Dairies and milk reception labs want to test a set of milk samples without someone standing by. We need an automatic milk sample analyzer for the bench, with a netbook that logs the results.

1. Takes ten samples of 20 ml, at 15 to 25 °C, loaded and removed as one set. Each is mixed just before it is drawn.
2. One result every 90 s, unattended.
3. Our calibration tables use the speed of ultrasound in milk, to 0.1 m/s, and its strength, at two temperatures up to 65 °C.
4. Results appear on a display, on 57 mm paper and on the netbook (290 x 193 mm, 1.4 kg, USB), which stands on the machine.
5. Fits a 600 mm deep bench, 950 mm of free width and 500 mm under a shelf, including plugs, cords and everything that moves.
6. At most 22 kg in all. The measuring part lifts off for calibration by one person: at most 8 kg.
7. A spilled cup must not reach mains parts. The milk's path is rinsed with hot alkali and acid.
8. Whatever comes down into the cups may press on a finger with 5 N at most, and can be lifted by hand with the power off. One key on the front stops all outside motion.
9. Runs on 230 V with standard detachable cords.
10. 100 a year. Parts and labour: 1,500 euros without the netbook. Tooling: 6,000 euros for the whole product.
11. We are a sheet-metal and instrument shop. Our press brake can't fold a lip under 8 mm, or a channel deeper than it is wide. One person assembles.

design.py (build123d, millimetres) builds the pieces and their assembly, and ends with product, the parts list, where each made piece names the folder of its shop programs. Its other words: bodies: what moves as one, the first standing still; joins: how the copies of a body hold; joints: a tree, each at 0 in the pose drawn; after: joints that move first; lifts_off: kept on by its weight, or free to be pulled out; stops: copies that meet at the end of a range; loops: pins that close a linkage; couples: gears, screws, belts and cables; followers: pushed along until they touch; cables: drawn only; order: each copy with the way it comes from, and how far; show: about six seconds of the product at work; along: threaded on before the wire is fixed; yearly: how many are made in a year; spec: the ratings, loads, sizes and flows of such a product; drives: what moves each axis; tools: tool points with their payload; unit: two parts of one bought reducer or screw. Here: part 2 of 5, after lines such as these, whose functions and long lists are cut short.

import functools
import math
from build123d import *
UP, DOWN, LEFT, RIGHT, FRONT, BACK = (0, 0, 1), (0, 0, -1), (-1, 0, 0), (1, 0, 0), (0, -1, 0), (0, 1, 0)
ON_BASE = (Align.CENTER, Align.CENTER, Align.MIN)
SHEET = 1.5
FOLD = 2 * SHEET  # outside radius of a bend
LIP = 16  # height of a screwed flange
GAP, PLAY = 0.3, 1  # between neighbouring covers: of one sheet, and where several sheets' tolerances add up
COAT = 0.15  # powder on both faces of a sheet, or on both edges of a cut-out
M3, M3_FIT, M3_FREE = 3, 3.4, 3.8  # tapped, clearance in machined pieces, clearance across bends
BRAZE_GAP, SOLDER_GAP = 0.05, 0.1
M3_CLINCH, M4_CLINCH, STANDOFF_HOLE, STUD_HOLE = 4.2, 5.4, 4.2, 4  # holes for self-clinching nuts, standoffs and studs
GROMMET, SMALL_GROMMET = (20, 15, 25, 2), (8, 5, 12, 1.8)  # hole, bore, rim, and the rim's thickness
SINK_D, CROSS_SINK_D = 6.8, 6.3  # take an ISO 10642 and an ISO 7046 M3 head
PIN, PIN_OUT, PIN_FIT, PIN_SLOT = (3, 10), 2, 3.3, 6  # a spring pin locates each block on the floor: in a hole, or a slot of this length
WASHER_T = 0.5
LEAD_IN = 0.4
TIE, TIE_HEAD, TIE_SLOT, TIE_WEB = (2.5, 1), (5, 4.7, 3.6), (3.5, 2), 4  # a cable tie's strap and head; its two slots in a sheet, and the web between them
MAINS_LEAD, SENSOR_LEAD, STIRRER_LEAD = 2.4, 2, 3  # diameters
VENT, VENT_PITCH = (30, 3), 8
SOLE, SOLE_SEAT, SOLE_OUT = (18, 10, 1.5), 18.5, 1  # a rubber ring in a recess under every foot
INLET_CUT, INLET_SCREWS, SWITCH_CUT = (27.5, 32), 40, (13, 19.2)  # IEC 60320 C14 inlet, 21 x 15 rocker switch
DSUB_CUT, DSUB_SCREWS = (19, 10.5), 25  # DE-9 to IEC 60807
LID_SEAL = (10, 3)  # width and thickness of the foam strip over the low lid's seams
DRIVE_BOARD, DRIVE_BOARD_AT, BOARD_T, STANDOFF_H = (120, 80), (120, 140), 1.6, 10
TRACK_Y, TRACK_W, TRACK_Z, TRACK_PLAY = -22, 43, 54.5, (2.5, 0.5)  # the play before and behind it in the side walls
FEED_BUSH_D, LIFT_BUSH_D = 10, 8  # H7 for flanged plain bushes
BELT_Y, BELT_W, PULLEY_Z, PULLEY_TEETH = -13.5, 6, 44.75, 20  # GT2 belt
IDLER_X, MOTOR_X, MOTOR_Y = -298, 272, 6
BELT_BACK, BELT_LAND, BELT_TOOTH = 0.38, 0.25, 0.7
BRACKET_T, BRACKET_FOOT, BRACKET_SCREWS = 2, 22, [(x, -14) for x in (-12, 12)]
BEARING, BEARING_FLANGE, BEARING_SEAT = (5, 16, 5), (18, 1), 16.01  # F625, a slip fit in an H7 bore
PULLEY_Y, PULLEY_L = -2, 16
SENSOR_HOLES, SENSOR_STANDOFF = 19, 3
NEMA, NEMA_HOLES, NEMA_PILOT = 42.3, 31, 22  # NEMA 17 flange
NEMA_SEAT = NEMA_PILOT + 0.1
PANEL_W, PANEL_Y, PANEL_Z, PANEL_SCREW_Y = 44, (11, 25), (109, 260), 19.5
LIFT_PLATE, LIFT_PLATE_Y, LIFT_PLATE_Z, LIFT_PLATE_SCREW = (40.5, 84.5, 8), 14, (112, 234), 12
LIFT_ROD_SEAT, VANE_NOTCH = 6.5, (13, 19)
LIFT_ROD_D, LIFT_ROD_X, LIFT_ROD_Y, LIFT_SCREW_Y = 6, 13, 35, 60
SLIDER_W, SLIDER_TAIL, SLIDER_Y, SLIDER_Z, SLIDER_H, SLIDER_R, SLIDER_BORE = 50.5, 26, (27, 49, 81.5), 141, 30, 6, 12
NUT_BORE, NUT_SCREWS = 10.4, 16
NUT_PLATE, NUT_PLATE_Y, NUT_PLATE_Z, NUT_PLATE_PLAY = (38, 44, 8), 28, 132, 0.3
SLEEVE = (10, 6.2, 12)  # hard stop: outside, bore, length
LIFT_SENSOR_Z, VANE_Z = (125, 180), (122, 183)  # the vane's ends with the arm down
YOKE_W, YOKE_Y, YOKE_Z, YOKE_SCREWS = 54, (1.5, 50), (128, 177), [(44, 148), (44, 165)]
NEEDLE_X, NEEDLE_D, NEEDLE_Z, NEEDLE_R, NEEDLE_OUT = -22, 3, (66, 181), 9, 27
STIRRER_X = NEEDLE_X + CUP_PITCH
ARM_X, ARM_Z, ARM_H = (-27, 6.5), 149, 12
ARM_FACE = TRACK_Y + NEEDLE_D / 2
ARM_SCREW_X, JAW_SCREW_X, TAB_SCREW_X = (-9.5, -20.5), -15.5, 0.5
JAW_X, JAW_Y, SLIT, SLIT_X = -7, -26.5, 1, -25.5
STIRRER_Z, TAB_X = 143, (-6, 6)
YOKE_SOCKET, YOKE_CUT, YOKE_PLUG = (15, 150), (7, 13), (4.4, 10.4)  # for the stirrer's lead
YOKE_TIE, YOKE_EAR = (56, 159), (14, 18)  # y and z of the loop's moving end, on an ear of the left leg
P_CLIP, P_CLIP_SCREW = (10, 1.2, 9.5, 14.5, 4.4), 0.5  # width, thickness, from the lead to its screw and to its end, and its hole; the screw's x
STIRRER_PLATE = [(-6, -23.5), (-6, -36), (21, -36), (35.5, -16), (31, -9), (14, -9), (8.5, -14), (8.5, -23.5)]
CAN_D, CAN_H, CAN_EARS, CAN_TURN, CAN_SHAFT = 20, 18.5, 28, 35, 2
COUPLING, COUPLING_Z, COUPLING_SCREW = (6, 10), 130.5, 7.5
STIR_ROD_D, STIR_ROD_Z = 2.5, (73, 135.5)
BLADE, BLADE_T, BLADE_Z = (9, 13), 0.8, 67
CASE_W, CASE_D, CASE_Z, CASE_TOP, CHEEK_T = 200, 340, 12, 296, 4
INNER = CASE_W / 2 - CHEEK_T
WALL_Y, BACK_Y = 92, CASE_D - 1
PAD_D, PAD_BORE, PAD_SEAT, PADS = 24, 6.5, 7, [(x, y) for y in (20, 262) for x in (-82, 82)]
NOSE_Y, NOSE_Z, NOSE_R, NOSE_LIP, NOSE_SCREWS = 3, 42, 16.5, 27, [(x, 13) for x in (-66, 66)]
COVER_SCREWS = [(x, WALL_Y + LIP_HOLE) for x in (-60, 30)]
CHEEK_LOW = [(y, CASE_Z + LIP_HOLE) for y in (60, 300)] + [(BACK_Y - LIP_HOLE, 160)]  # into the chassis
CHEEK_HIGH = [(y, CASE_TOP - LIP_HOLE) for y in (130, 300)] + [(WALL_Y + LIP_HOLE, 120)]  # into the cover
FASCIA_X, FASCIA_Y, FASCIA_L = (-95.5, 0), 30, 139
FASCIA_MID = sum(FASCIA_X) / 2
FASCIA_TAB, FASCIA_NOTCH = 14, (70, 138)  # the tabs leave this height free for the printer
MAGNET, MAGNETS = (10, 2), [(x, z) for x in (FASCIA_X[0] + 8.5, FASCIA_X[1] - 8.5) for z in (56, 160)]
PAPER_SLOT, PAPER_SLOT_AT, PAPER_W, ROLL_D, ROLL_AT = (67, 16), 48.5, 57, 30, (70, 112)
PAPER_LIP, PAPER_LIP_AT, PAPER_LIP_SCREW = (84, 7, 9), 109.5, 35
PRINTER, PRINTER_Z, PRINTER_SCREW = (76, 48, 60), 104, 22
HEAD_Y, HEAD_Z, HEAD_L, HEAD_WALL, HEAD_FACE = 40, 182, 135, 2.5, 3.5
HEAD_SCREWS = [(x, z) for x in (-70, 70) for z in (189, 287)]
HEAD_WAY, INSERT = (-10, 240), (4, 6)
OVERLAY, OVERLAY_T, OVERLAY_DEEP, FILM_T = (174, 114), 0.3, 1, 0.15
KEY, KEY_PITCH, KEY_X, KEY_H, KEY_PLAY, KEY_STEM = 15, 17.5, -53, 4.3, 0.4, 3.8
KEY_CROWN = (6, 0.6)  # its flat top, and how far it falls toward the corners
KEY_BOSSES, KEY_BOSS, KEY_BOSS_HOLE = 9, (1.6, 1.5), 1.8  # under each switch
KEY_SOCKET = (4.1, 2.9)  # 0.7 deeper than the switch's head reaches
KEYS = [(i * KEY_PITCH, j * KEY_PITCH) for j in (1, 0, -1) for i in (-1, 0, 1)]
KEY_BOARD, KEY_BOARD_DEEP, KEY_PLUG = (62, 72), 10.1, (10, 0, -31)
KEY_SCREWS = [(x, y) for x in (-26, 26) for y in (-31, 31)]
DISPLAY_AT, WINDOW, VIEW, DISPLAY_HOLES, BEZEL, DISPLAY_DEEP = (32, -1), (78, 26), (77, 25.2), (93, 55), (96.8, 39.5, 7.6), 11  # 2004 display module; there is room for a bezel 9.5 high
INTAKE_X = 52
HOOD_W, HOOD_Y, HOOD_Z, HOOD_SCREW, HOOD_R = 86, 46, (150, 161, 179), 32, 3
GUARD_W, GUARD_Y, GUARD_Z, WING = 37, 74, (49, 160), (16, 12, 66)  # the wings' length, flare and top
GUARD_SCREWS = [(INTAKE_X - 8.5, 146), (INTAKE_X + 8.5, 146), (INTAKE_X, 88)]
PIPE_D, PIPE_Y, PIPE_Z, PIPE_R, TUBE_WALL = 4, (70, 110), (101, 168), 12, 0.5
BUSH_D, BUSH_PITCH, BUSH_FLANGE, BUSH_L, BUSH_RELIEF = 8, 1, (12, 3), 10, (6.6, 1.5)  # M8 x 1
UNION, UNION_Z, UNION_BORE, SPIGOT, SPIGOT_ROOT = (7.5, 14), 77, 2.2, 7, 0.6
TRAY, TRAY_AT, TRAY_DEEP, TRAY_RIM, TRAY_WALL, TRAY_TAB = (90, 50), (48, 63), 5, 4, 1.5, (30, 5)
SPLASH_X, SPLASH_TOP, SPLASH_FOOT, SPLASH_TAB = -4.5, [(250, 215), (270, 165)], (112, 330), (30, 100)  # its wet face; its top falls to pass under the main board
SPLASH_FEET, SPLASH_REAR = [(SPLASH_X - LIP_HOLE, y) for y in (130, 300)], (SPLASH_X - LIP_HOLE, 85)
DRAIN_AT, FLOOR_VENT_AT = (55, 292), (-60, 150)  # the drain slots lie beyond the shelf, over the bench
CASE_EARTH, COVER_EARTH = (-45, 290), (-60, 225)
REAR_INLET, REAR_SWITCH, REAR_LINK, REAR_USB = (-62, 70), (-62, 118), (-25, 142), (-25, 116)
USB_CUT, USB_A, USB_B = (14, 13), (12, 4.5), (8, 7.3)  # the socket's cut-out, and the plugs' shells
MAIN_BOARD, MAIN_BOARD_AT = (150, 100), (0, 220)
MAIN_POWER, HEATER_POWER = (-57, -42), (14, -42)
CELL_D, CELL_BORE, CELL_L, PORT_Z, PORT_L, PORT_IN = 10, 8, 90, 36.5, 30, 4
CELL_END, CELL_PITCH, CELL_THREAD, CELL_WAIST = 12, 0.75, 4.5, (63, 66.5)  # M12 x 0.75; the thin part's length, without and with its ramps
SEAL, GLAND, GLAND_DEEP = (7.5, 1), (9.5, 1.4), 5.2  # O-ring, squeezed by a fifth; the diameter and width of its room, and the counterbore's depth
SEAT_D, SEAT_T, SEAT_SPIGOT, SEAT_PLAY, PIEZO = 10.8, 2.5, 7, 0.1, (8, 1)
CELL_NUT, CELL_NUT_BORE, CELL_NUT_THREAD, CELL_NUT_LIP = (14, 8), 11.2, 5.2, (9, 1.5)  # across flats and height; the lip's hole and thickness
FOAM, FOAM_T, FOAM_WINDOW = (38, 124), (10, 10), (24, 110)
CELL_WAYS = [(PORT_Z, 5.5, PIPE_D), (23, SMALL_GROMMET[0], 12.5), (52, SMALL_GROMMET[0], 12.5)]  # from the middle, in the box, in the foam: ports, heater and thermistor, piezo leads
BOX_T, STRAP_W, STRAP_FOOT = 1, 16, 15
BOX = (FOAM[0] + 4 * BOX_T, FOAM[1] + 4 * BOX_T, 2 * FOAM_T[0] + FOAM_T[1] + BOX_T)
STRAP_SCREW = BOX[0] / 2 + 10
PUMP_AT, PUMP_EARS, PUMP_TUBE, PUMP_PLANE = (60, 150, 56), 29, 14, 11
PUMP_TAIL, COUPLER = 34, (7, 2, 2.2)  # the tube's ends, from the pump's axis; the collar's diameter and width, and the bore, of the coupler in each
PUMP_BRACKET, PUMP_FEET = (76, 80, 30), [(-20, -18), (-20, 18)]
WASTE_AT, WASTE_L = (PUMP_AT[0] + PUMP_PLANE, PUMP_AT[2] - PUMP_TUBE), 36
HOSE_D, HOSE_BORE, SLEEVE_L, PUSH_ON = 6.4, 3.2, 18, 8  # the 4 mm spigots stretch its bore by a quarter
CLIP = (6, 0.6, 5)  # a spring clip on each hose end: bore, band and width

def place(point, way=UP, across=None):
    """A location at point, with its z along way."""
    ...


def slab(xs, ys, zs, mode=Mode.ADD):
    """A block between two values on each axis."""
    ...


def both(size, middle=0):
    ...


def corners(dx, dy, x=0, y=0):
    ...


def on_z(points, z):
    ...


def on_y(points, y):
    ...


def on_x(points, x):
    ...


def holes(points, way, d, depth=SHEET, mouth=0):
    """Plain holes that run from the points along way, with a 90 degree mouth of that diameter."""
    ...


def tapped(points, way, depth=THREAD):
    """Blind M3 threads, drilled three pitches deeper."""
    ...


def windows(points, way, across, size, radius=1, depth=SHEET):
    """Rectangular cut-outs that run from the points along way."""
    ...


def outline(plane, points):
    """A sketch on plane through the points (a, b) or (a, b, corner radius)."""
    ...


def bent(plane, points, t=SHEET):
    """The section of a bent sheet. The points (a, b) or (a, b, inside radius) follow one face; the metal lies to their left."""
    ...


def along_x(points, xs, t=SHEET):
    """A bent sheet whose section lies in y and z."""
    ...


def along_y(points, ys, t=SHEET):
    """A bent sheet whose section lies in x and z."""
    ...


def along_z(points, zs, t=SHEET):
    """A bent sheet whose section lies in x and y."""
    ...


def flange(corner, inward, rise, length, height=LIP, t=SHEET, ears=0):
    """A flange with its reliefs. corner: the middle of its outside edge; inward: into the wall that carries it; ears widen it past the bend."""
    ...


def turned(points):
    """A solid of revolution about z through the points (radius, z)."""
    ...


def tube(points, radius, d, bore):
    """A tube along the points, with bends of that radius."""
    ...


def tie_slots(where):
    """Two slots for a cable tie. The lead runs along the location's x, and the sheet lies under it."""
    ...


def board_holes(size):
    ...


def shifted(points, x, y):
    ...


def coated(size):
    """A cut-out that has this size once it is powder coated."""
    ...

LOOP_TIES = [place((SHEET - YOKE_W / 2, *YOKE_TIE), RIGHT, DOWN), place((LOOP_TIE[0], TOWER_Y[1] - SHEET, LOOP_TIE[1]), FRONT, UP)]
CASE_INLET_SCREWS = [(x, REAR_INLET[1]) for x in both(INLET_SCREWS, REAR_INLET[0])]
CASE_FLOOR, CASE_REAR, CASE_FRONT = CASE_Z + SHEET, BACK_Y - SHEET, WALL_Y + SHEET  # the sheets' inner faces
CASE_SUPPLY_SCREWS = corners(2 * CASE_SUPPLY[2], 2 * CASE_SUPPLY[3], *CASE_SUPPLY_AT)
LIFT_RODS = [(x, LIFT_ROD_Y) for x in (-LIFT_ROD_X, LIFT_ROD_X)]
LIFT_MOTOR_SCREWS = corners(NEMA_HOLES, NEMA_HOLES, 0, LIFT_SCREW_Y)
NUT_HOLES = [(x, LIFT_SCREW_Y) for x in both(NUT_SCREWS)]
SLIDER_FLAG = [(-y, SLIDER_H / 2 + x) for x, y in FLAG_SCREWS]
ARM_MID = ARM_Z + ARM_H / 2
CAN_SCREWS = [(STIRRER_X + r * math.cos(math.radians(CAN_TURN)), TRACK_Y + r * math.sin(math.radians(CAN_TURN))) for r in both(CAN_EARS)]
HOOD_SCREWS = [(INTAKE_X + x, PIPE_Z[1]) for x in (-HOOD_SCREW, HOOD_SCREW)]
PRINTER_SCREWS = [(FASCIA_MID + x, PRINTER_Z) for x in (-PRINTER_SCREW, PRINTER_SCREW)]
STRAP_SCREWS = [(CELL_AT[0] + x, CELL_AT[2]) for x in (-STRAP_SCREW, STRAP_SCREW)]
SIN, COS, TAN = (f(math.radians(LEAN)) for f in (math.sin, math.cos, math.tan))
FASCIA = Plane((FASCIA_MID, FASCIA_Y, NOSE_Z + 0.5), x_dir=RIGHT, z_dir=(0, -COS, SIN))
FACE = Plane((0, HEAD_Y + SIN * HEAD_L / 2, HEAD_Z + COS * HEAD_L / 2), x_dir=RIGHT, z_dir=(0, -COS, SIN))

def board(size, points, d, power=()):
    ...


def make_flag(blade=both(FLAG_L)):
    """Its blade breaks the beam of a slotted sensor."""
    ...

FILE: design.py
def make_lift_plate():
    """One carries the motor and one, turned over, the rods' upper ends; the vane passes through the notch"""
    w, length, t = LIFT_PLATE
    half, back, (notch, deep) = w / 2, LIFT_PLATE_Y + length, VANE_NOTCH
    with BuildPart() as plate:
        extrude(outline(Plane.XY, [(-half, LIFT_PLATE_Y, 1), (half, LIFT_PLATE_Y, 1), (half, back), (notch / 2, back), (notch / 2, back - deep, 6),
                                   (-notch / 2, back - deep, 6), (-notch / 2, back), (-half, back)]), t)
        holes([(0, LIFT_SCREW_Y, 0)], UP, NEMA_SEAT, t, NEMA_SEAT + 2 * LEAD_IN)
        holes(on_z(LIFT_MOTOR_SCREWS, 0), UP, M3_FIT, t)
        holes(on_z(LIFT_RODS, t), DOWN, LIFT_ROD_D, LIFT_ROD_SEAT, LIFT_ROD_D + 2 * LEAD_IN)
        for side in (-1, 1):
            holes([(side * half, LIFT_ROD_Y, t / 2)], (-side, 0, 0), M3, half - LIFT_ROD_X)
            tapped([(side * half, PANEL_SCREW_Y, t / 2)], (-side, 0, 0))
        tapped([(x, back, t / 2) for x in (-LIFT_PLATE_SCREW, LIFT_PLATE_SCREW)], FRONT)
    return plate.part


def make_nut_plate():
    """Rides on the lead screw's nut, and the rods keep it from turning. The slider only lies on it, so the needle comes down with no more than the arm's weight"""
    w, length, t = NUT_PLATE
    with BuildPart() as plate:
        with BuildSketch():
            with Locations((0, NUT_PLATE_Y + length / 2)):
                RectangleRounded(w, length, 4)
        extrude(amount=t)
        holes(on_z(LIFT_RODS, 0), UP, LIFT_ROD_D + 2 * NUT_PLATE_PLAY, t)
        holes([(0, LIFT_SCREW_Y, 0)], UP, NUT_BORE, t)
        holes(on_z(NUT_HOLES, 0), UP, M3, t)
    return plate.part


def slider_outline():
    half, tail, (front, step, back) = SLIDER_W / 2, SLIDER_TAIL / 2, SLIDER_Y
    return [(-half, front, 1), (half, front, 1), (half, step, 1), (tail, step, SLIDER_R), (tail, back, 1), (-tail, back, 1), (-tail, step, SLIDER_R), (-half, step, 1)]


def make_slider():
    """Runs on the lift rods; the lead screw passes freely through its tail"""
    with BuildPart() as slider:
        extrude(outline(Plane.XY, slider_outline()), SLIDER_H)
        for z, way in ((0, UP), (SLIDER_H, DOWN)):
            holes(on_z(LIFT_RODS, z), way, LIFT_BUSH_D, SLIDER_H, LIFT_BUSH_D + 2 * LEAD_IN)
        holes([(0, LIFT_SCREW_Y, 0)], UP, SLIDER_BORE, SLIDER_H, SLIDER_BORE + 2 * LEAD_IN)
        for side in (-1, 1):
            tapped([(side * SLIDER_W / 2, y, z - SLIDER_Z) for y, z in YOKE_SCREWS], (-side, 0, 0))
        tapped(on_y(SLIDER_FLAG, SLIDER_Y[2]), FRONT)
    return slider.part


def make_lift_vane():
    """Shades the low switch only with the arm down, and lets light reach the high switch only with the arm up: a dead switch never reads as up"""
    return make_flag([SLIDER_Z + SLIDER_H / 2 - z for z in VANE_Z])


def make_stop_sleeve():
    """Stops the needle above the cup's floor"""
    with BuildPart() as sleeve:
        Cylinder(SLEEVE[0] / 2, SLEEVE[2], align=ON_BASE)
        holes([(0, 0, 0)], UP, SLEEVE[1], SLEEVE[2])
    return sleeve.part


def make_yoke():
    """Straddles the tower's panel and carries the arm."""
    half, (front, back) = YOKE_W / 2, YOKE_Y
    with BuildPart() as yoke:
        along_z([(-half, back), (-half, front), (half, front), (half, back)], YOKE_Z)
        slab((-half, half), (14, back), (YOKE_Z[0], SLIDER_Z), Mode.SUBTRACT)
        holes(on_x(YOKE_SCREWS, -half), RIGHT, M3_FREE, 2 * half)
        slab((-half, SHEET - half), (back, YOKE_TIE[0] + YOKE_EAR[0] / 2), both(YOKE_EAR[1], YOKE_TIE[1]))
        tie_slots(LOOP_TIES[0])
        holes([(x, front, ARM_MID) for x in (*ARM_SCREW_X, P_CLIP_SCREW)], BACK, M3_FIT)
        windows(on_y([YOKE_SOCKET], front), BACK, RIGHT, coated(YOKE_CUT), 0.4)
    return yoke.part


def make_arm_block():
    """Its left end is a slit clamp for the needle: the jaw bends at the web beyond the bore."""
    slit = both(SLIT, TRACK_Y)
    with BuildPart() as block:
        slab(ARM_X, (ARM_FACE, YOKE_Y[0]), both(ARM_H))
        slab((ARM_X[0], JAW_X), (JAW_Y, ARM_FACE), both(ARM_H))
        holes([(NEEDLE_X, TRACK_Y, -ARM_H / 2)], UP, NEEDLE_D, ARM_H)
        slab((SLIT_X, JAW_X), slit, both(ARM_H), Mode.SUBTRACT)
        holes([(JAW_SCREW_X, JAW_Y, 0)], BACK, M3_FIT, slit[0] - JAW_Y, CROSS_SINK_D)
        tapped([(JAW_SCREW_X, slit[1], 0), (TAB_SCREW_X, ARM_FACE, 0)], BACK)
        tapped([(x, YOKE_Y[0], 0) for x in (*ARM_SCREW_X, P_CLIP_SCREW)], FRONT)
    return block.part


def make_needle():
    height = NEEDLE_Z[1] - NEEDLE_Z[0]
    with BuildPart() as needle:
        tube([(0, 0, 0), (0, 0, height), (-NEEDLE_OUT, 0, height)], NEEDLE_R, NEEDLE_D, NEEDLE_D - 2 * TUBE_WALL)
    return needle.part


def make_stirrer_plate():
    """The slot in its tab sets the stirrer's depth."""
    with BuildPart() as plate:
        extrude(outline(Plane.XY.offset(STIRRER_Z), [(*p, 2) if 0 < k < 7 else p for k, p in enumerate(STIRRER_PLATE)]), SHEET)
        flange((sum(TAB_X) / 2, ARM_FACE, STIRRER_Z), FRONT, UP, TAB_X[1] - TAB_X[0], ARM_Z + ARM_H - STIRRER_Z)
        windows([(TAB_SCREW_X, ARM_FACE, ARM_MID - 0.5)], FRONT, UP, (6, M3_FIT), M3_FIT)
        holes([(STIRRER_X, TRACK_Y, STIRRER_Z)], UP, 6.3)
        holes(on_z(CAN_SCREWS, STIRRER_Z), UP, 2.4)
    return plate.part


def make_stirrer_sleeve():
    d, length = COUPLING
    with BuildPart() as sleeve:
        Cylinder(d / 2, length, align=ON_BASE)
        chamfer(sleeve.edges().filter_by(GeomType.CIRCLE), GAP)
        holes([(0, 0, 0)], UP, CAN_SHAFT + BRAZE_GAP, length)
        holes([(0, 0, 0)], UP, STIR_ROD_D + BRAZE_GAP, STIR_ROD_Z[1] - COUPLING_Z)
        holes([(d / 2, 0, COUPLING_SCREW)], LEFT, 2, d / 2)
    return sleeve.part


def make_stirrer_rod():
    with BuildPart() as rod:
        Cylinder(STIR_ROD_D / 2, STIR_ROD_Z[1] - STIR_ROD_Z[0], align=ON_BASE)
    return rod.part


def make_stirrer_blade():
    """The rod is welded into its slot"""
    with BuildPart() as blade:
        with BuildSketch():
            RectangleRounded(*BLADE, 1.5, align=(Align.CENTER, Align.MIN))
            with Locations((0, STIR_ROD_Z[0] - BLADE_Z)):
                Rectangle(STIR_ROD_D + 0.1, BLADE[1], align=(Align.CENTER, Align.MIN), mode=Mode.SUBTRACT)
        extrude(amount=BLADE_T)
    return blade.part


# The analyzer

def make_analyzer_chassis():
    """Floor and rear wall"""
    top = CASE_TOP - SHEET
    with BuildPart() as chassis:
        along_x([(NOSE_Y + FOLD, CASE_Z), (BACK_Y, CASE_Z), (BACK_Y, top)], (FOLD - INNER, INNER - FOLD))
        for side in (-1, 1):
            flange((side * INNER, 180, CASE_Z), (-side, 0, 0), UP, 280)
            flange((side * INNER, BACK_Y, 154), (-side, 0, 0), FRONT, 246)
            holes(on_x(CHEEK_LOW, side * INNER), (-side, 0, 0), M3_CLINCH)
        # floor
        holes(on_z(PADS[:2] + NOSE_SCREWS + COVER_SCREWS + SPLASH_FEET + shifted(PUMP_FEET, *PUMP_AT[:2]), CASE_Z), UP, M3_FREE)
        holes(on_z(PADS[2:], CASE_Z), UP, M3_CLINCH)
        holes([(*CASE_EARTH, CASE_Z)], UP, STUD_HOLE)
        windows([(x, y + k * VENT_PITCH, CASE_Z) for (x, y), count in ((DRAIN_AT, 4), (FLOOR_VENT_AT, 8)) for k in range(count)], UP, RIGHT, VENT, VENT[1])
        # rear wall
        windows(on_y([REAR_INLET], BACK_Y), FRONT, RIGHT, INLET_CUT)
        holes(on_y(CASE_INLET_SCREWS, BACK_Y), FRONT, M3_CLINCH)
        windows(on_y([REAR_SWITCH], BACK_Y), FRONT, RIGHT, coated(SWITCH_CUT), 0.4)
        windows(on_y([REAR_LINK], BACK_Y), FRONT, RIGHT, DSUB_CUT, 2)
        windows(on_y([REAR_USB], BACK_Y), FRONT, RIGHT, coated(USB_CUT), 0.4)
        holes([(x, BACK_Y, REAR_LINK[1]) for x in both(DSUB_SCREWS, REAR_LINK[0])], FRONT, 3.2)
        holes(on_y(shifted(board_holes(MAIN_BOARD), *MAIN_BOARD_AT), BACK_Y), FRONT, STANDOFF_HOLE)
        holes(on_y(STRAP_SCREWS + [SPLASH_REAR], BACK_Y), FRONT, M3_FREE)
        holes(on_y([WASTE_AT], BACK_Y), FRONT, BUSH_D + 0.3)
        windows([(x, BACK_Y, 278 + k * VENT_PITCH) for x in (-57, -19, 19, 57) for k in range(2)], FRONT, RIGHT, VENT, VENT[1])
    return chassis.part


def make_splash_wall():
    """Parts the milk's side of the case from the mains side, and holds the supply off the floor on its dry face"""
    front, back, (start, end), low = CASE_FRONT + PLAY, CASE_REAR - GAP, SPLASH_FOOT, CASE_FLOOR + FOLD
    high, fallen = SPLASH_TOP
    with BuildPart() as wall:
        extrude(outline(Plane.YZ.offset(SPLASH_X), [(front, low), (back, low), (back, fallen[1], 3), (*fallen, 5), (*high, 5), (front, high[1], 3)]), SHEET, dir=LEFT)
        flange((SPLASH_X, (start + end) / 2, CASE_FLOOR), UP, LEFT, end - start)
        flange((SPLASH_X, CASE_REAR, sum(SPLASH_TAB) / 2), FRONT, LEFT, SPLASH_TAB[1] - SPLASH_TAB[0])
        holes(on_z(SPLASH_FEET, CASE_FLOOR), UP, M3_CLINCH)
        holes(on_y([SPLASH_REAR], CASE_REAR), FRONT, M3_CLINCH)
        holes(on_x(CASE_SUPPLY_SCREWS, SPLASH_X), LEFT, M3_FREE)
    return wall.part


def make_analyzer_cover():
    """The front wall, which carries head, printer and intake, and the top."""
    floor = CASE_Z + SHEET
    with BuildPart() as cover:
        along_x([(BACK_Y, CASE_TOP), (WALL_Y, CASE_TOP), (WALL_Y, floor), (WALL_Y + LIP, floor)], (FOLD - INNER, INNER - FOLD))
        for side in (-1, 1):
            flange((side * INNER, WALL_Y, 154), (-side, 0, 0), BACK, 246)
            flange((side * INNER, 222, CASE_TOP), (-side, 0, 0), DOWN, 222)
            holes(on_x(CHEEK_HIGH, side * INNER), (-side, 0, 0), M3_CLINCH)
        holes(on_z(COVER_SCREWS, floor), UP, M3_CLINCH)
        holes(on_y(HEAD_SCREWS + HOOD_SCREWS + PRINTER_SCREWS, WALL_Y), BACK, M3_FREE)
        holes(on_y(GUARD_SCREWS, WALL_Y), BACK, M3_CLINCH)
        holes(on_y([COVER_EARTH], WALL_Y), BACK, STUD_HOLE)
        holes([(INTAKE_X, WALL_Y, PIPE_Z[1])], BACK, BUSH_D + 0.3)
        holes(on_y([HEAD_WAY, (FASCIA_MID, PRINTER_Z)], WALL_Y), BACK, GROMMET[0])
    return cover.part


def make_nose():
    """The rounded sill; the drip tray hangs in its top."""
    floor = CASE_Z + SHEET
    with BuildPart() as nose:
        along_x([(WALL_Y - GAP, NOSE_Z), (NOSE_Y, NOSE_Z, NOSE_R), (NOSE_Y, floor), (NOSE_LIP, floor)], (GAP - INNER, INNER - GAP))
        holes(on_z(PADS[:2] + NOSE_SCREWS, floor), UP, M3_CLINCH)
        windows([(*TRAY_AT, NOSE_Z)], DOWN, RIGHT, [v - 2 * TRAY_RIM + 1 for v in TRAY], 3)
    return nose.part


def cheek(side):
    sill, shoulder, foot = NOSE_Z + NOSE_Y, HEAD_Z - GAP, FASCIA_Y - 4
    edge = [(0, CASE_Z, 2), (CASE_D, CASE_Z, 2), (CASE_D, CASE_TOP, 4), (WALL_Y + GAP, CASE_TOP), (WALL_Y + GAP, shoulder),
            (foot + TAN * (shoulder - sill), shoulder), (foot, sill, 6), (0, sill, 19)]
    with BuildPart() as panel:
        extrude(outline(Plane.YZ, edge), CHEEK_T, dir=(side, 0, 0))
        holes(on_x(CHEEK_LOW + CHEEK_HIGH, side * CHEEK_T), (-side, 0, 0), M3_FREE, CHEEK_T, SINK_D)
    return panel.part


def make_left_cheek():
    return cheek(-1)


def make_right_cheek():
    return cheek(1)


def make_analyzer_foot():
    r, low = PAD_D / 2, SOLE_OUT
    with BuildPart() as foot:
        turned([(0, low), (r - 1, low), (r, low + 1), (r, CASE_Z), (0, CASE_Z)])
        holes([(0, 0, 0)], UP, M3_FIT, CASE_Z)
        holes([(0, 0, 0)], UP, PAD_BORE, PAD_SEAT)
        holes([(0, 0, 0)], UP, SOLE_SEAT, SOLE[2])
    return foot.part


def make_printer_fascia():
    """The paper door: it stands on the nose, magnets on its four tabs hold it to the front wall, and it pulls off by the paper lip."""
    half, stub, back = (FASCIA_X[1] - FASCIA_X[0]) / 2, FOLD + 1, WALL_Y - MAGNET[1]
    low, high = (FASCIA.from_local_coords((0, s, -stub)) for s in (0, FASCIA_L))
    across = Plane(FASCIA.origin, x_dir=RIGHT, z_dir=FASCIA.y_dir)
    with BuildPart() as fascia:
        extrude(bent(across, [(-half, stub), (-half, 0), (half, 0), (half, stub)]), FASCIA_L)
        for x, side in zip(FASCIA_X, (1, -1)):
            wall = [(low.Y, low.Z), (back, low.Z), (back, high.Z), (high.Y, high.Z)]
            extrude(outline(Plane.YZ.offset(x), wall), SHEET, dir=(side, 0, 0))
            for start, end in ((low.Z, FASCIA_NOTCH[0]), (FASCIA_NOTCH[1], high.Z)):
                flange((x, back, (start + end) / 2), FRONT, (side, 0, 0), end - start, FASCIA_TAB)
        with Locations(FASCIA):
            windows([(0, PAPER_SLOT_AT, 0)], DOWN, RIGHT, PAPER_SLOT, 0.5)
            holes([(x, PAPER_LIP_AT, 0) for x in (-PAPER_LIP_SCREW, PAPER_LIP_SCREW)], DOWN, 2.6)
    return fascia.part


def make_paper_lip():
    """A bow that holds the printed strip against the fascia."""
    length, h, out = PAPER_LIP
    half, span = length / 2, PAPER_W / 2 + 1.5
    bow = [(-half, 0), (-span, 0), (-span, out / 2, 2), (span, out / 2, 2), (span, 0), (half, 0), (half, out / 3), (half - 7, out, 5), (7 - half, out, 5), (-half, out / 3)]
    with BuildPart() as lip:
        extrude(outline(Plane.XZ, bow), h / 2, both=True)
        extrude(outline(Plane.YZ, [(-h / 2, 0), (h / 2, 0), (h / 2, out + 0.1, 3), (-h / 2, out + 0.1, 3)]), half + 1, both=True, mode=Mode.INTERSECT)
        holes([(x, 0, 0) for x in (-PAPER_LIP_SCREW, PAPER_LIP_SCREW)], UP, 1.7, 6)
    return lip.part


def make_head_case():
    """The control head: a wedge that is open toward the front wall."""
    top_y, top_z, wall = HEAD_Y + SIN * HEAD_L, HEAD_Z + COS * HEAD_L, HEAD_WALL
    back_z, strip = top_z - TAN * (WALL_Y - top_y), HEAD_SCREWS[1][1] - 4
    room = [(HEAD_Y + HEAD_FACE / COS + TAN * wall, HEAD_Z + wall), (WALL_Y, HEAD_Z + wall), (WALL_Y, strip), (WALL_Y - wall, strip), (WALL_Y - wall, back_z - wall + TAN * wall),
            (top_y + HEAD_FACE * COS - wall * SIN, top_z - HEAD_FACE * SIN - wall * COS)]
    posts = [(corners(*DISPLAY_HOLES, *DISPLAY_AT), DISPLAY_DEEP), (shifted(KEY_SCREWS, KEY_X, 0), KEY_BOARD_DEEP)]
    with BuildPart() as case:
        extrude(outline(Plane.YZ, [(HEAD_Y, HEAD_Z), (WALL_Y, HEAD_Z), (WALL_Y, back_z), (top_y, top_z)]), CASE_W / 2, both=True)
        fillet([e for e in case.edges() if e.center().Y < WALL_Y - 1], 2.5)
        extrude(outline(Plane.YZ, room), CASE_W / 2 - wall, both=True, mode=Mode.SUBTRACT)
        with Locations(*[place(p, FRONT) for p in on_y(HEAD_SCREWS, WALL_Y)]):
            Cylinder(5, 12, align=ON_BASE)
        holes(on_y(HEAD_SCREWS, WALL_Y), FRONT, INSERT[0], INSERT[1] + 2)
        with Locations(FACE):
            for points, deep in posts:
                with Locations(*on_z(points, -deep)):
                    Cylinder(2.8, deep - 2, align=ON_BASE)
                holes(on_z(points, -deep), UP, 1.7, 6)
            windows([(0, 0, 0)], DOWN, RIGHT, [v + 0.6 for v in OVERLAY], 1, OVERLAY_DEEP)
            windows([(*DISPLAY_AT, 0)], DOWN, RIGHT, [v + 1 for v in BEZEL[:2]], 0.5, HEAD_FACE + 1)
            windows(on_z(shifted(KEYS, KEY_X, 0), 0), DOWN, RIGHT, [KEY + 2 * KEY_PLAY] * 2, 2, HEAD_FACE + 1)
    return case.part


def make_overlay():
    """The spacer under the face film, with room for the keys and the display's window."""
    with BuildPart() as film:
        with BuildSketch():
            RectangleRounded(*OVERLAY, 1)
            with Locations(DISPLAY_AT):
                RectangleRounded(*WINDOW, 0.5, mode=Mode.SUBTRACT)
            with Locations(*shifted(KEYS, KEY_X, 0)):
                RectangleRounded(KEY + 2 * KEY_PLAY, KEY + 2 * KEY_PLAY, 2, mode=Mode.SUBTRACT)
        extrude(amount=OVERLAY_T)
    return film.part


def make_face_film():
    """One closed, clear film over keys and display, which is wiped clean; the keys are pressed through it."""
    with BuildPart() as film:
        with BuildSketch():
            RectangleRounded(*OVERLAY, 1)
        extrude(amount=FILM_T)
    return film.part


def make_key():
    """A cap on a switch's square head. It is crowned, so that only its middle meets the film.
    It lies on the film while the epoxy in its socket sets, which takes up 0.7 either way in the heights of posts, switch and cap."""
    (crown, fall), (socket, deep) = KEY_CROWN, KEY_SOCKET
    with BuildPart() as key:
        turned([(0, 0), (0.7 * KEY, 0), (0.7 * KEY, KEY_H - fall), (crown / 2, KEY_H), (0, KEY_H)])
        with BuildSketch():
            RectangleRounded(KEY, KEY, 2)
        extrude(amount=KEY_H, mode=Mode.INTERSECT)
        Box(socket, socket, deep, align=ON_BASE, mode=Mode.SUBTRACT)
    return key.part

def make_key_board():
    with BuildPart() as bare:
        add(board(KEY_BOARD, KEY_SCREWS, 2.7))
        holes([(x, boss, 0) for x, y in KEYS for boss in both(KEY_BOSSES, y)], UP, KEY_BOSS_HOLE, BOARD_T)
    return bare.part


def make_main_board():
    return board(MAIN_BOARD, board_holes(MAIN_BOARD), 3.2, [MAIN_POWER, HEATER_POWER])


def make_intake_hood():
    low, hem, top = HOOD_Z
    with BuildPart() as hood:
        along_x([(WALL_Y, low), (WALL_Y, top), (HOOD_Y, top), (HOOD_Y, hem)], both(HOOD_W))
        fillet([e for e in hood.edges().filter_by(Axis.Y) if e.center().Z < hem + GAP], HOOD_R)
        slab(both(GUARD_W + 1), (WALL_Y - SHEET, WALL_Y), (low, GUARD_Z[1] + 0.5), Mode.SUBTRACT)
        holes([(0, WALL_Y, PIPE_Z[1])], FRONT, BUSH_D + 0.3)
        holes(on_y(shifted(HOOD_SCREWS, -INTAKE_X, 0), WALL_Y), FRONT, M3_CLINCH)
    return hood.part


def make_intake_guard():
    """A channel round the intake pipe, with two flared wings at its foot."""
    half, (length, flare, top) = GUARD_W / 2, WING
    tip_x, tip_y = half + length * math.sin(math.radians(flare)), GUARD_Y - length * math.cos(math.radians(flare))
    with BuildPart() as guard:
        along_z([(tip_x, tip_y), (half, GUARD_Y), (half, WALL_Y), (-half, WALL_Y), (-half, GUARD_Y), (-tip_x, tip_y)], GUARD_Z)
        away = [(GUARD_Y + SHEET, GUARD_Z[1]), (GUARD_Y + SHEET, top), (GUARD_Y - 2, top), (tip_y - 1, top - 5), (tip_y - 1, GUARD_Z[1])]
        extrude(outline(Plane.YZ, away), GUARD_W, both=True, mode=Mode.SUBTRACT)
        holes(on_y(shifted(GUARD_SCREWS, -INTAKE_X, 0), WALL_Y), FRONT, M3_FIT)
    return guard.part


def make_intake_pipe():
    rise, reach = PIPE_Z[1] - PIPE_Z[0], PIPE_Y[1] - PIPE_Y[0]
    with BuildPart() as pipe:
        tube([(0, 0, 0), (0, 0, rise), (0, reach, rise)], PIPE_R, PIPE_D, PIPE_D - 2 * TUBE_WALL)
    return pipe.part


def straight_pipe(length):
    with BuildPart() as pipe:
        Cylinder(PIPE_D / 2, length, align=ON_BASE)
        holes([(0, 0, 0)], UP, PIPE_D - 2 * TUBE_WALL, length)
    return pipe.part


def make_waste_pipe():
    """The outlet: the drain hose is pushed on it"""
    return straight_pipe(WASTE_L)


def make_wall_bush():
    """A pipe is brazed into it, and a nut holds it in the wall"""
    r, (d, t), (neck, w) = BUSH_D / 2, BUSH_FLANGE, BUSH_RELIEF
    with BuildPart() as bush:
        turned([(0, -t), (d / 2, -t), (d / 2, 0), (neck / 2, 0), (neck / 2, w), (r, w), (r, BUSH_L - 0.7), (r - 0.7, BUSH_L), (0, BUSH_L)])
        holes([(0, 0, -t)], UP, PIPE_D + SOLDER_GAP, t + BUSH_L)
    return bush.part


def make_union():
    """Joins the milk hose to the intake pipe's sleeve, and bears hot alkali and acid."""
    (d, length), r = UNION, PIPE_D / 2
    spigot = [(d / 2, 0), (r + SPIGOT_ROOT, 0), (r, SPIGOT_ROOT), (r, SPIGOT - 1), (r - GAP, SPIGOT), (0, SPIGOT)]
    with BuildPart() as union:
        turned([(x, -z) for x, z in spigot[::-1]] + [(x, length + z) for x, z in spigot])
        holes([(0, 0, -SPIGOT)], UP, UNION_BORE, length + 2 * SPIGOT)
    return union.part


def make_drip_tray():
    w, length = (v - 2 * TRAY_RIM for v in TRAY)
    half = TRAY_TAB[0] / 2
    with BuildPart() as tray:
        with BuildSketch():
            RectangleRounded(*TRAY, 4)
        extrude(amount=TRAY_WALL)
        with BuildSketch():
            RectangleRounded(w, length, 3)
        extrude(amount=-TRAY_DEEP)
        windows([(0, 0, TRAY_WALL)], DOWN, RIGHT, (w - 2 * TRAY_WALL, length - 2 * TRAY_WALL), 1.5, TRAY_DEEP)
        tab = [(-half, 0), (half, 0), (half - 1, TRAY_WALL + TRAY_TAB[1], 2), (1 - half, TRAY_WALL + TRAY_TAB[1], 2)]
        extrude(outline(Plane.XZ.offset(TRAY[1] / 2), tab), 2, dir=BACK)
    return tray.part


# The measuring cell and the pump

def make_cell_tube():
    """Ultrasound runs along its bore; milk enters by the lower port and leaves by the upper, which lies flush with the seat so that no air stays.
    Each end has a thread and a counterbore for the seal; between them it is turned thin, to heat quickly."""
    r, end = CELL_END / 2, CELL_L / 2
    half = [(CELL_D / 2, CELL_WAIST[0] / 2), (r, CELL_WAIST[1] / 2), (r, end), (0, end)]
    with BuildPart() as cell:
        turned([(x, -z) for x, z in half[::-1]] + half)
        holes([(0, 0, -end)], UP, CELL_BORE, CELL_L)
        for side in (-1, 1):
            holes([(0, 0, side * end)], (0, 0, -side), GLAND[0], GLAND_DEEP, GLAND[0] + 2 * GAP)
        holes([(0, -r, z) for z in (-PORT_Z, PORT_Z)], BACK, PIPE_D + SOLDER_GAP, r)
    return cell.part


def make_cell_port():
    return straight_pipe(PORT_L)


def make_piezo_seat():
    """The sound window. The O-ring sits on its nose, and its flange seats on the tube's end."""
    r, step, shoulder = (CELL_BORE - SEAT_PLAY) / 2, (GLAND[0] - SEAT_PLAY) / 2, GLAND[1] - GLAND_DEEP
    with BuildPart() as seat:
        turned([(0, -SEAT_SPIGOT), (r - GAP, -SEAT_SPIGOT), (r, GAP - SEAT_SPIGOT), (r, shoulder), (step, shoulder), (step, 0), (SEAT_D / 2, 0), (SEAT_D / 2, SEAT_T), (0, SEAT_T)])
        holes([(0, 0, SEAT_T)], DOWN, PIEZO[0] + SOLDER_GAP, PIEZO[1])
    return seat.part


def make_cell_nut():
    """Its lip clamps the seat's flange, clear of the piezo disc."""
    (across, h), (hole, lip) = CELL_NUT, CELL_NUT_LIP
    with BuildPart() as nut:
        with BuildSketch():
            RegularPolygon(across / 2, 6, major_radius=False)
            Circle(hole / 2, mode=Mode.SUBTRACT)
        extrude(amount=h)
        holes([(0, 0, 0)], UP, CELL_NUT_BORE, h - lip)
        holes([(0, 0, 0)], UP, CELL_END, CELL_NUT_THREAD)
    return nut.part


def make_foam_pad():
    with BuildPart() as pad:
        Box(*FOAM, FOAM_T[0], align=ON_BASE)
        for y, _, d in CELL_WAYS:
            holes([(0, -y, 0), (0, y, 0)], UP, d, FOAM_T[0])
        holes([(0, 0, 0)], UP, 8, FOAM_T[0])  # room for the box's nut
    return pad.part


def make_foam_frame():
    with BuildPart() as frame:
        Box(*FOAM, FOAM_T[1], align=ON_BASE)
        windows([(0, 0, 0)], UP, RIGHT, FOAM_WINDOW, 4, FOAM_T[1])
    return frame.part


def make_cell_box():
    w, length, h = BOX
    with BuildPart() as box:
        slab(both(w - 4 * BOX_T), both(length - 4 * BOX_T), (0, BOX_T))
        for side in (-1, 1):
            flange((side * w / 2, 0, 0), (-side, 0, 0), UP, length - 6 * BOX_T, h, BOX_T)
            flange((0, side * length / 2, 0), (0, -side, 0), UP, w - 6 * BOX_T, h, BOX_T)
        for y, d, _ in CELL_WAYS:
            holes([(0, -y, 0), (0, y, 0)], UP, d, BOX_T)
        holes([(0, 0, 0)], UP, M3_CLINCH, BOX_T)
    return box.part


def make_cell_strap():
    half, h = BOX[0] / 2, BOX[2]
    end = half + STRAP_FOOT + SHEET
    with BuildPart() as strap:
        along_y([(-end, 0), (-half, 0), (-half, h), (half, h), (half, 0), (end, 0)], both(STRAP_W))
        holes([(x, 0, 0) for x in (-STRAP_SCREW, STRAP_SCREW)], UP, M3_CLINCH)
        holes([(0, 0, h)], UP, M3_FREE)
    return strap.part


def make_pump_bracket():
    w, h, foot = PUMP_BRACKET
    axis = PUMP_AT[2] - CASE_Z - SHEET
    with BuildPart() as bracket:
        along_y([(-foot, 0), (0, 0), (0, h)], both(w), BRACKET_T)
        windows([(0, 0, axis)], LEFT, BACK, (NEMA + 10, NEMA + 1.5), 3, BRACKET_T)
        holes([(0, 0, axis + z) for z in (-PUMP_EARS, PUMP_EARS)], LEFT, M3_CLINCH, BRACKET_T)
        holes(on_z(PUMP_FEET, 0), UP, M3_CLINCH, BRACKET_T)
    return bracket.part


# Bought fasteners

def shank(d, length):
    turned([(0, 0), (0, -length), (0.38 * d, -length), (d / 2, 0.12 * d - length), (d / 2, 0)])


def cross_recess(d, top):
    with Locations((0, 0, top)):
        Box(0.95 * d, 0.25 * d, 0.8 * d, mode=Mode.SUBTRACT)
        Box(0.25 * d, 0.95 * d, 0.8 * d, mode=Mode.SUBTRACT)


def hex_socket(across, top, depth):
    with BuildSketch(Plane.XY.offset(top)) as socket:
        RegularPolygon(across / 2, 6, major_radius=False)
    extrude(socket.sketch, -depth, mode=Mode.SUBTRACT)


@functools.cache
def make_pan_screw(d, length):
    """ISO 7045, and the tapping screw of 2.2."""
    head, h = {2: (4, 1.6), 2.2: (4.2, 1.8), 3: (5.6, 2.4), 4: (8, 3.1)}[d]
    with BuildPart() as screw:
        shank(d, length)
        turned([(0, 0), (head / 2, 0), (head / 2, h, 0.55 * h), (0, h)])
        cross_recess(d, h)
    return screw.part


@functools.cache
def make_button_screw(length):
    """ISO 7380 M3."""
    with BuildPart() as screw:
        shank(M3, length)
        turned([(0, 0), (2.85, 0), (2.85, 0.3), (2.3, 1.1), (1.3, 1.65), (0, 1.65)])
        hex_socket(2, 1.65, 1.1)
    return screw.part


@functools.cache
def make_cap_screw(length):
    """ISO 4762 M3."""
    with BuildPart() as screw:
        shank(M3, length)
        Cylinder(2.75, 3, align=ON_BASE)
        hex_socket(2.5, 3, 1.6)
    return screw.part


@functools.cache
def make_flat_screw(length):
    """ISO 10642 M3."""
    with BuildPart() as screw:
        shank(M3, length)
        turned([(0, 0), (0, -1.86), (1.5, -1.86), (3.36, 0)])
        hex_socket(2, 0, 1.2)
    return screw.part


@functools.cache
def make_cross_screw(length):
    """ISO 7046 M3."""
    with BuildPart() as screw:
        shank(M3, length)
        turned([(0, 0), (0, -1.65), (1.5, -1.65), (2.75, -0.4), (2.75, 0)])
        cross_recess(M3, 0)
    return screw.part


def make_low_screw():
    """M3 x 8 with an extra-low head, for the narrow gaps in the tower."""
    with BuildPart() as screw:
        shank(M3, 8)
        turned([(0, 0), (3, 0), (3, 0.8, 0.4), (0, 0.8)])
        hex_socket(1.8, 0.8, 1.2)
    return screw.part


@functools.cache
def make_set_screw(length):
    """ISO 4026 M3."""
    with BuildPart() as screw:
        shank(M3, length)
        hex_socket(1.5, 0, 1.5)
    return screw.part


def make_nut(d, across, h):
    with BuildPart() as nut:
        with BuildSketch():
            RegularPolygon(across / 2, 6, major_radius=False)
            Circle(d / 2, mode=Mode.SUBTRACT)
        extrude(amount=h)
    return nut.part


def make_ring(outside, bore, h):
    """Washers, standoffs, bearing rings and sleeves."""
    with BuildPart() as ring:
        Cylinder(outside / 2, h, align=ON_BASE)
        holes([(0, 0, 0)], UP, bore, h)
    return ring.part


def make_toothed_washer():
    """DIN 6797 A, M4: its teeth bite through the paint, and lock the nut."""
    with BuildPart() as washer:
        add(make_ring(8, 4.3, WASHER_T))
        with PolarLocations(4, 8):
            Box(2, 1, 2 * WASHER_T, mode=Mode.SUBTRACT)
    return washer.part


def make_insert():
    d, length = INSERT
    with BuildPart() as insert:
        turned([(M3 / 2, 0), (M3 / 2, -length), (d / 2, -length), (d / 2, 0)])
    return insert.part


def make_flanged_ring():
    with BuildPart() as ring:
        add(make_ring(BEARING[1], 9.1, BEARING[2]))
        add(make_ring(BEARING_FLANGE[0], 9.1, BEARING_FLANGE[1]))
    return ring.part


def make_clinch_nut(d):
    hole, body, h = {3: (M3_CLINCH, 6.3, 1.5), 4: (M4_CLINCH, 7.9, 2)}[d]
    with BuildPart() as nut:
        turned([(d / 2, -0.9), (hole / 2, -0.9), (hole / 2, 0), (body / 2, 0), (body / 2, h), (d / 2, h)])
    return nut.part


def make_rod(d, length, edge=0.5):
    with BuildPart() as rod:
        Cylinder(d / 2, length, align=ON_BASE)
        chamfer(rod.edges().filter_by(GeomType.CIRCLE), min(edge, length / 5))
    return rod.part


def make_spring_pin():
    """ISO 8752."""
    d, length = PIN
    with BuildPart() as pin:
        turned([(0.3 * d, 0), (0.43 * d, 0), (d / 2, 0.6), (d / 2, length - 0.6), (0.43 * d, length), (0.3 * d, length)])
        slab((0, d), both(0.36), (0, length), Mode.SUBTRACT)
    return pin.part


def make_flanged_bush(bore, rim):
    r = bore / 2
    with BuildPart() as bush:
        turned([(r + 0.03, -9), (r + 0.55, -9), (r + 1, -8.2), (r + 1, 0), (rim / 2, 0), (rim / 2, 1), (r + 0.33, 1), (r + 0.03, 0.7)])
    return bush.part


def make_o_ring(bore, cord):
    """It is stretched over a rod or a spigot, and stays where it is put."""
    with BuildPart() as ring:
        Torus((bore + cord) / 2, cord / 2)
    return ring.part


def make_lid_seal(length):
    """A length of foam strip, along x."""
    with BuildPart() as seal:
        Box(length, *LID_SEAL, align=ON_BASE)
    return seal.part


def make_bumper():
    with BuildPart() as pad:
        turned([(0, 0), (0, -3), (3.35, -3), (4, 0)])
    return pad.part


def make_grommet(size, t=SHEET):
    (r, bore, rim), h = (d / 2 for d in size[:3]), size[3]
    with BuildPart() as grommet:
        turned([(bore, h), (bore, -t - h), (rim, -t - h, 0.4 * h), (rim, -t), (r, -t), (r, 0), (rim, 0), (rim, h, 0.4 * h)])
    return grommet.part


def make_tie(width, height, head_under=False):
    """A cable tie, drawn tight round leads of that width and height, which run along x, and round the web of the sheet under them."""
    (w, strap), (length, across, h) = TIE, TIE_HEAD
    half, r = max(width, TIE_WEB) / 2, min(width, height) / 2
    seat, out = (-SHEET, -1) if head_under else (height, 1)

    def loop(grow):
        side = [(half + grow, -SHEET - grow, 0.1 + grow), (half + grow, height + grow, r + grow)]
        return outline(Plane.YZ, side + [(-y, *rest) for y, *rest in side[::-1]])

    with BuildPart() as tie:
        extrude(loop(strap), w / 2, both=True)
        extrude(loop(0), w / 2, both=True, mode=Mode.SUBTRACT)
        slab(both(across), both(length), (seat, seat + out * h))
        slab(both(w + 2 * GAP), both(length), (seat + out * strap, seat + out * (h - strap)), Mode.SUBTRACT)  # the tail's way through the head
    return tie.part


def make_p_clip():
    """The stirrer's lead runs along y through its loop, and its legs lie on z = 0."""
    (w, t, screw, end, hole), r = P_CLIP, STIRRER_LEAD / 2
    with BuildPart() as clip:
        with BuildSketch():
            with Locations((end / 2, 0)):
                Rectangle(end, w)
            fillet(vertices().group_by(Axis.X)[-1], 0.4 * w)
        extrude(amount=2 * t)
        with Locations(place((0, 0, r + t), BACK)):
            Cylinder(r + t, w)
            Cylinder(r, w, mode=Mode.SUBTRACT)
        holes([(screw, 0, 0)], UP, hole, 2 * t)
    return clip.part


# Bought drives

def make_motor(shaft):
    """NEMA 17 stepper, 34 long: the flange lies on z = 0 and the leads plug in at -y."""
    with BuildPart() as motor:
        for top, length, corner in ((0, 8, 4.5), (-8, 17, 6), (-25, 9, 4.5)):
            with BuildSketch(Plane.XY.offset(top)) as square:
                Rectangle(NEMA, NEMA)
                chamfer(square.vertices(), corner)
            extrude(amount=-length)
        Cylinder(NEMA_PILOT / 2, 2, align=ON_BASE)
        holes([(0, 0, 2)], DOWN, shaft + 0.1, 26)
        holes(on_z(corners(NEMA_HOLES, NEMA_HOLES), 0), DOWN, M3, 4.5)
        slab(both(16), (-NEMA / 2 - 4, -NEMA / 2), (-32, -26))
    return motor.part


def make_motor_shaft():
    with BuildPart() as shaft:
        turned([(0, -23.9), (2.5, -23.9), (2.5, 23.7), (2.2, 24), (0, 24)])
        slab(both(5), (2, 3), (9, 24), Mode.SUBTRACT)
    return shaft.part


def make_lead_screw():
    with BuildPart() as screw:
        turned([(0, -23.9), (4, -23.9), (4, 99.5), (3.5, 100), (0, 100)])
    return screw.part


def make_lead_nut():
    """Its flange seats on z = 0."""
    with BuildPart() as nut:
        turned([(4.05, -5), (5.1, -5), (5.1, -3.5), (11, -3.5), (11, 0), (5.1, 0), (5.1, 10), (4.05, 10)])
        with PolarLocations(NUT_SCREWS / 2, 4):
            Cylinder(1.75, 8, mode=Mode.SUBTRACT)
    return nut.part


PULLEY_R = PULLEY_TEETH / math.pi  # pitch radius at 2 mm pitch


def make_pulley():
    r = PULLEY_R - BELT_LAND
    with BuildPart() as pulley:
        turned([(2.5, 0), (8, 0), (8, 8), (r, 8), (r, 15), (8, 15), (8, PULLEY_L), (2.5, PULLEY_L)])
        with BuildSketch(Plane.XY.offset(8)):
            with PolarLocations(r, PULLEY_TEETH, 180 / PULLEY_TEETH):
                RectangleRounded(1.6, 1.35, 0.4)
        extrude(amount=7, mode=Mode.SUBTRACT)
        holes([(0, 8, 3.5)], FRONT, M3, 6.5)
        holes([(8, 0, 3.5)], LEFT, M3, 6.5)
    return pulley.part


def make_belt():
    """Endless round both pulleys; its teeth are drawn on the straight runs only"""
    span, r = MOTOR_X - IDLER_X, PULLEY_R - BELT_LAND
    teeth = [(x + dx, r - dy) for x in range(5, span - 4, 2) for dx, dy in ((-0.6, 0), (0, BELT_TOOTH), (0.6, 0))]
    run = [(0, r), *teeth, (span, r)]
    inside = Wire([*Wire.make_polygon(run, close=False).edges(), Edge.make_three_point_arc((span, r), (span + r, 0), (span, -r)),
                   *Wire.make_polygon([(x, -y) for x, y in run[::-1]], close=False).edges(), Edge.make_three_point_arc((0, -r), (-r, 0), (0, r))])
    with BuildSketch() as back:
        with Locations((span / 2, 0)):
            SlotCenterToCenter(span, 2 * (PULLEY_R + BELT_BACK))
    return Solid.extrude(Face(back.face().outer_wire(), [inside]), (0, 0, BELT_W))


def make_stirrer_motor():
    """A can stepper, shaft down: the flange lies on z = 0."""
    r = CAN_D / 2
    with BuildPart() as motor:
        with BuildSketch():
            Circle(r + 0.3)
            with Locations(*[(x, 0) for x in both(CAN_EARS)]):
                Circle(2.8)
            Polygon(*[(i * x, j * y) for i, j, k in ((1, 1, 1), (-1, 1, -1), (-1, -1, 1), (1, -1, -1)) for x, y in ((15.5, 2.35), (5.5, 8.7))[::k]], align=None)
        extrude(amount=0.8)
        turned([(0, -1.2), (3, -1.2), (3, 0), (r, 0), (r, 9), (r - 0.3, 9.2), (r, 9.4), (r, CAN_H - 1.4), (r - 0.3, CAN_H - 1.2), (r, CAN_H - 1), (r, CAN_H, 0.5), (3, CAN_H), (3, CAN_H + 1), (0, CAN_H + 1)])
        holes([(0, 0, -1.2)], UP, 2.06, CAN_H + 2.2)
        holes([(x, 0, 0) for x in both(CAN_EARS)], UP, 2.3, 1)
    return motor.part


PUMP_PEGS = [(-17, -17), (-17, 17)]


def make_pump_head():
    """The race of a peristaltic head, with two ears; the tube leaves at +x."""
    r = PUMP_TUBE + 3
    with BuildPart() as head:
        with BuildSketch():
            SlotOverall(2 * PUMP_EARS + 12, 14, rotation=90)
        extrude(amount=3)
        with BuildSketch():
            RectangleRounded(46, 46, 8)
        extrude(amount=18)
        with BuildSketch(Plane.XY.offset(3)):
            Circle(r)
            with Locations((10, 0)):
                Rectangle(20, 2 * r)
        extrude(amount=15, mode=Mode.SUBTRACT)
        holes([(23, y, PUMP_PLANE) for y in both(2 * PUMP_TUBE)], LEFT, 6, 4)
        holes([(0, 0, 0)], UP, NEMA_PILOT, 3)
        holes([(0, y, 0) for y in both(2 * PUMP_EARS)], UP, M3_FIT, 3)
        holes(on_z(PUMP_PEGS, 18), DOWN, 3, 5)
    return head.part


def make_pump_lid():
    with BuildPart() as lid:
        with BuildSketch(Plane.XY.offset(18)):
            RectangleRounded(46, 46, 8)
        extrude(amount=2)
        with Locations(*on_z(PUMP_PEGS, 14)):
            Cylinder(1.5, 4, align=ON_BASE)
    return lid.part


def make_pump_tube():
    with BuildPart() as hose:
        tube(on_z([(PUMP_TAIL, -PUMP_TUBE), (-PUMP_TUBE, -PUMP_TUBE), (-PUMP_TUBE, PUMP_TUBE), (PUMP_TAIL, PUMP_TUBE)], PUMP_PLANE), PUMP_TUBE - 0.1, 6, 3)
    return hose.part


def make_coupler():
    """A rigid barb on each side of a collar; a clip sits behind each barb."""
    (d, w, bore), r = COUPLER, PIPE_D / 2
    barb = [(d / 2, 0), (r - 0.1, 0), (r - 0.1, PUSH_ON - 1.5), (r + 0.15, PUSH_ON - 1.5), (r - 0.5, PUSH_ON + 1), (bore / 2, PUSH_ON + 1)]
    with BuildPart() as coupler:
        turned([(x, -z) for x, z in barb[::-1]] + [(x, w + z) for x, z in barb])
    return coupler.part


def make_pump_rotor():
    with BuildPart() as rotor:
        turned([(0, -23.9), (2.5, -23.9), (2.5, 4), (10.5, 4), (10.5, 6), (2.5, 6), (2.5, 17), (0, 17)])
        with Locations((0, 0, 6)):
            with PolarLocations(PUMP_TUBE - 7, 3):
                Cylinder(3.95, 10, align=ON_BASE)
    return rotor.part


def make_hose_clip():
    """A spring band with two ears."""
    bore, t, w = CLIP
    with BuildPart() as clip:
        Cylinder(bore / 2 + t, w)
        with PolarLocations(bore / 2 + 2, 2, -25, 100):
            Box(4, t, w / 2)
        Cylinder(bore / 2, w, mode=Mode.SUBTRACT)
    return clip.part


def make_hose(points):
    with BuildPart() as hose:
        tube(points, 14, HOSE_D, HOSE_BORE)
    return hose.part


# Bought electrics

def make_sensor():
    """A slotted optical switch; its lead leaves the ear at -x."""
    with BuildPart() as sensor:
        with BuildSketch():
            RectangleRounded(24.5, 6.3, 1)
        extrude(amount=3.2)
        for side in (-1, 1):
            slab((side * 1.55, side * 6), both(6.3), (0, 10.8))
        holes([(x, 0, 0) for x in both(SENSOR_HOLES)], UP, 3.3, 3.2)
    return sensor.part


def supply_terminal(size, k):
    """The mouth of terminal k: live, neutral, earth, then the minus and plus poles."""
    return size[0] / 2 - 5, 7.75 - size[1] / 2 + 9.5 * k, 18.5


def make_supply(size):
    length, w, dx, dy, count = size
    edge, first = length / 2 - 17, 3 - w / 2
    with BuildPart() as supply:
        slab((-length / 2, edge), both(w), (0, 30))
        slab(both(length), both(w), (0, 6))
        slab((edge, edge + 15), (first, first + 9.5 * count), (0, 17))
        for k in range(count + 1):
            slab((edge, edge + 15), both(1.5, first + 9.5 * k), (0, 25))
        with Locations(*[(edge + 8.5, supply_terminal(size, k)[1], 17) for k in range(count)]):
            Cylinder(3.3, 2.5, align=ON_BASE)
        with Locations((-8.5, 0, 30)):
            with GridLocations(12, 12, int((length - 24) / 12), int((w - 6) / 12)):
                Box(8, 8, 2, mode=Mode.SUBTRACT)
        holes(on_z(corners(2 * dx, 2 * dy), 0), UP, M3, 4.5)
    return supply.part


def make_terminal_cover(size):
    length, w, _, _, count = size
    row = (2.25 - w / 2, 3.75 - w / 2 + 9.5 * count)
    with BuildPart() as cover:
        slab((length / 2 - 17, length / 2), row, (28.3, 29.5))
        slab((length / 2 - 1.2, length / 2), row, (22.5, 29.5))
    return cover.part


INLET_TABS = [(-7, 3, -32), (7, 3, -32), (0, 7, -32)]
C13 = [(-12, -3), (12, -3), (12, 8), (7, 13), (-7, 13), (-12, 8)]  # IEC 60320 C13 nose


def make_inlet():
    lugs = [(x, 0) for x in both(INLET_SCREWS)]
    with BuildPart() as inlet:
        with BuildSketch():
            RectangleRounded(31, 36, 2)
            with Locations(*lugs):
                Circle(5)
            make_hull()
        extrude(amount=3)
        with BuildSketch():
            RectangleRounded(INLET_CUT[0] - 0.4, INLET_CUT[1] - 0.4, 2.3)
        extrude(amount=-24)
        extrude(outline(Plane.XY.offset(3), C13), -16.5, mode=Mode.SUBTRACT)
        with Locations(*INLET_TABS):
            Box(0.8, 4.8, 8, align=ON_BASE)
        holes(on_z(lugs, 3), DOWN, M3_FIT, 3, CROSS_SINK_D)
        windows([(0, -10, 3)], DOWN, RIGHT, (23, 7), 0.5, 0.6)  # the fuse drawer
    return inlet.part


def make_mains_connector():
    with BuildPart() as plug:
        extrude(outline(Plane.XY.offset(3), C13), -16)
        with BuildSketch(Plane.XY.offset(3)):
            with Locations((0, 5)):
                RectangleRounded(30, 22, 4)
        extrude(amount=20)
        for z, w, h in ((23, 28, 20), (29, 22, 16), (33, 24, 17), (37, 14, 13)):
            with BuildSketch(Plane.XY.offset(z)):
                with Locations((0, 5)):
                    RectangleRounded(w, h, 4)
        loft(ruled=True)
        with Locations((0, 5, 0)):
            turned([(0, 37), *[p for k in range(5) for p in ((6.4 - 0.4 * k, 37 + 4 * k), (6.2 - 0.4 * k, 39.6 + 4 * k), (4.2, 39.6 + 4 * k), (4.2, 41 + 4 * k))], (0, 57)])
    return plug.part


def make_wall_plug():
    """CEE 7/7; its cord leaves at z = 0."""
    with BuildPart() as plug:
        turned([(0, 0), (4.5, 0), (6, 24), (11, 24), (19.75, 41), (19.75, 44.5), (18.4, 44.5), (18.4, 62), (0, 62)])
        with Locations((-9.5, 0, 62), (9.5, 0, 62)):
            Cylinder(2.4, 19, align=ON_BASE)
    return plug.part


SWITCH_TABS = [(0, 0, -20), (0, 7, -20)]


def barbs(plane, cut, width, length=8):
    """Two catches that spring out behind a coated wall."""
    behind = -SHEET - COAT - 0.1
    for side in (-1, 1):
        edge = side * cut / 2
        extrude(outline(plane, [(edge - side * 0.3, behind), (edge + side * 0.6, behind), (edge - side * 0.3, -length)]), width / 2, both=True)


def make_switch():
    w, length = SWITCH_CUT
    with BuildPart() as switch:
        with BuildSketch():
            RectangleRounded(15, 21, 1)
        extrude(amount=2)
        with BuildSketch():
            RectangleRounded(w - 0.2, length - 0.2, 0.5)
        extrude(amount=-12.5)
        barbs(Plane.YZ, length, 6)
        with Locations(*SWITCH_TABS):
            Box(4.8, 0.8, 7.5, align=ON_BASE)
    return switch.part


def make_rocker():
    with BuildPart() as rocker:
        extrude(outline(Plane.YZ, [(-8, 2), (8, 2), (8, 3), (0, 4), (-7.5, 6.5)]), 5.5, both=True)
    return rocker.part


def dsub_shell(z):
    return outline(Plane.XY.offset(z), [(-7.8, -4, 2), (7.8, -4, 2), (9, 4, 2), (-9, 4, 2)])
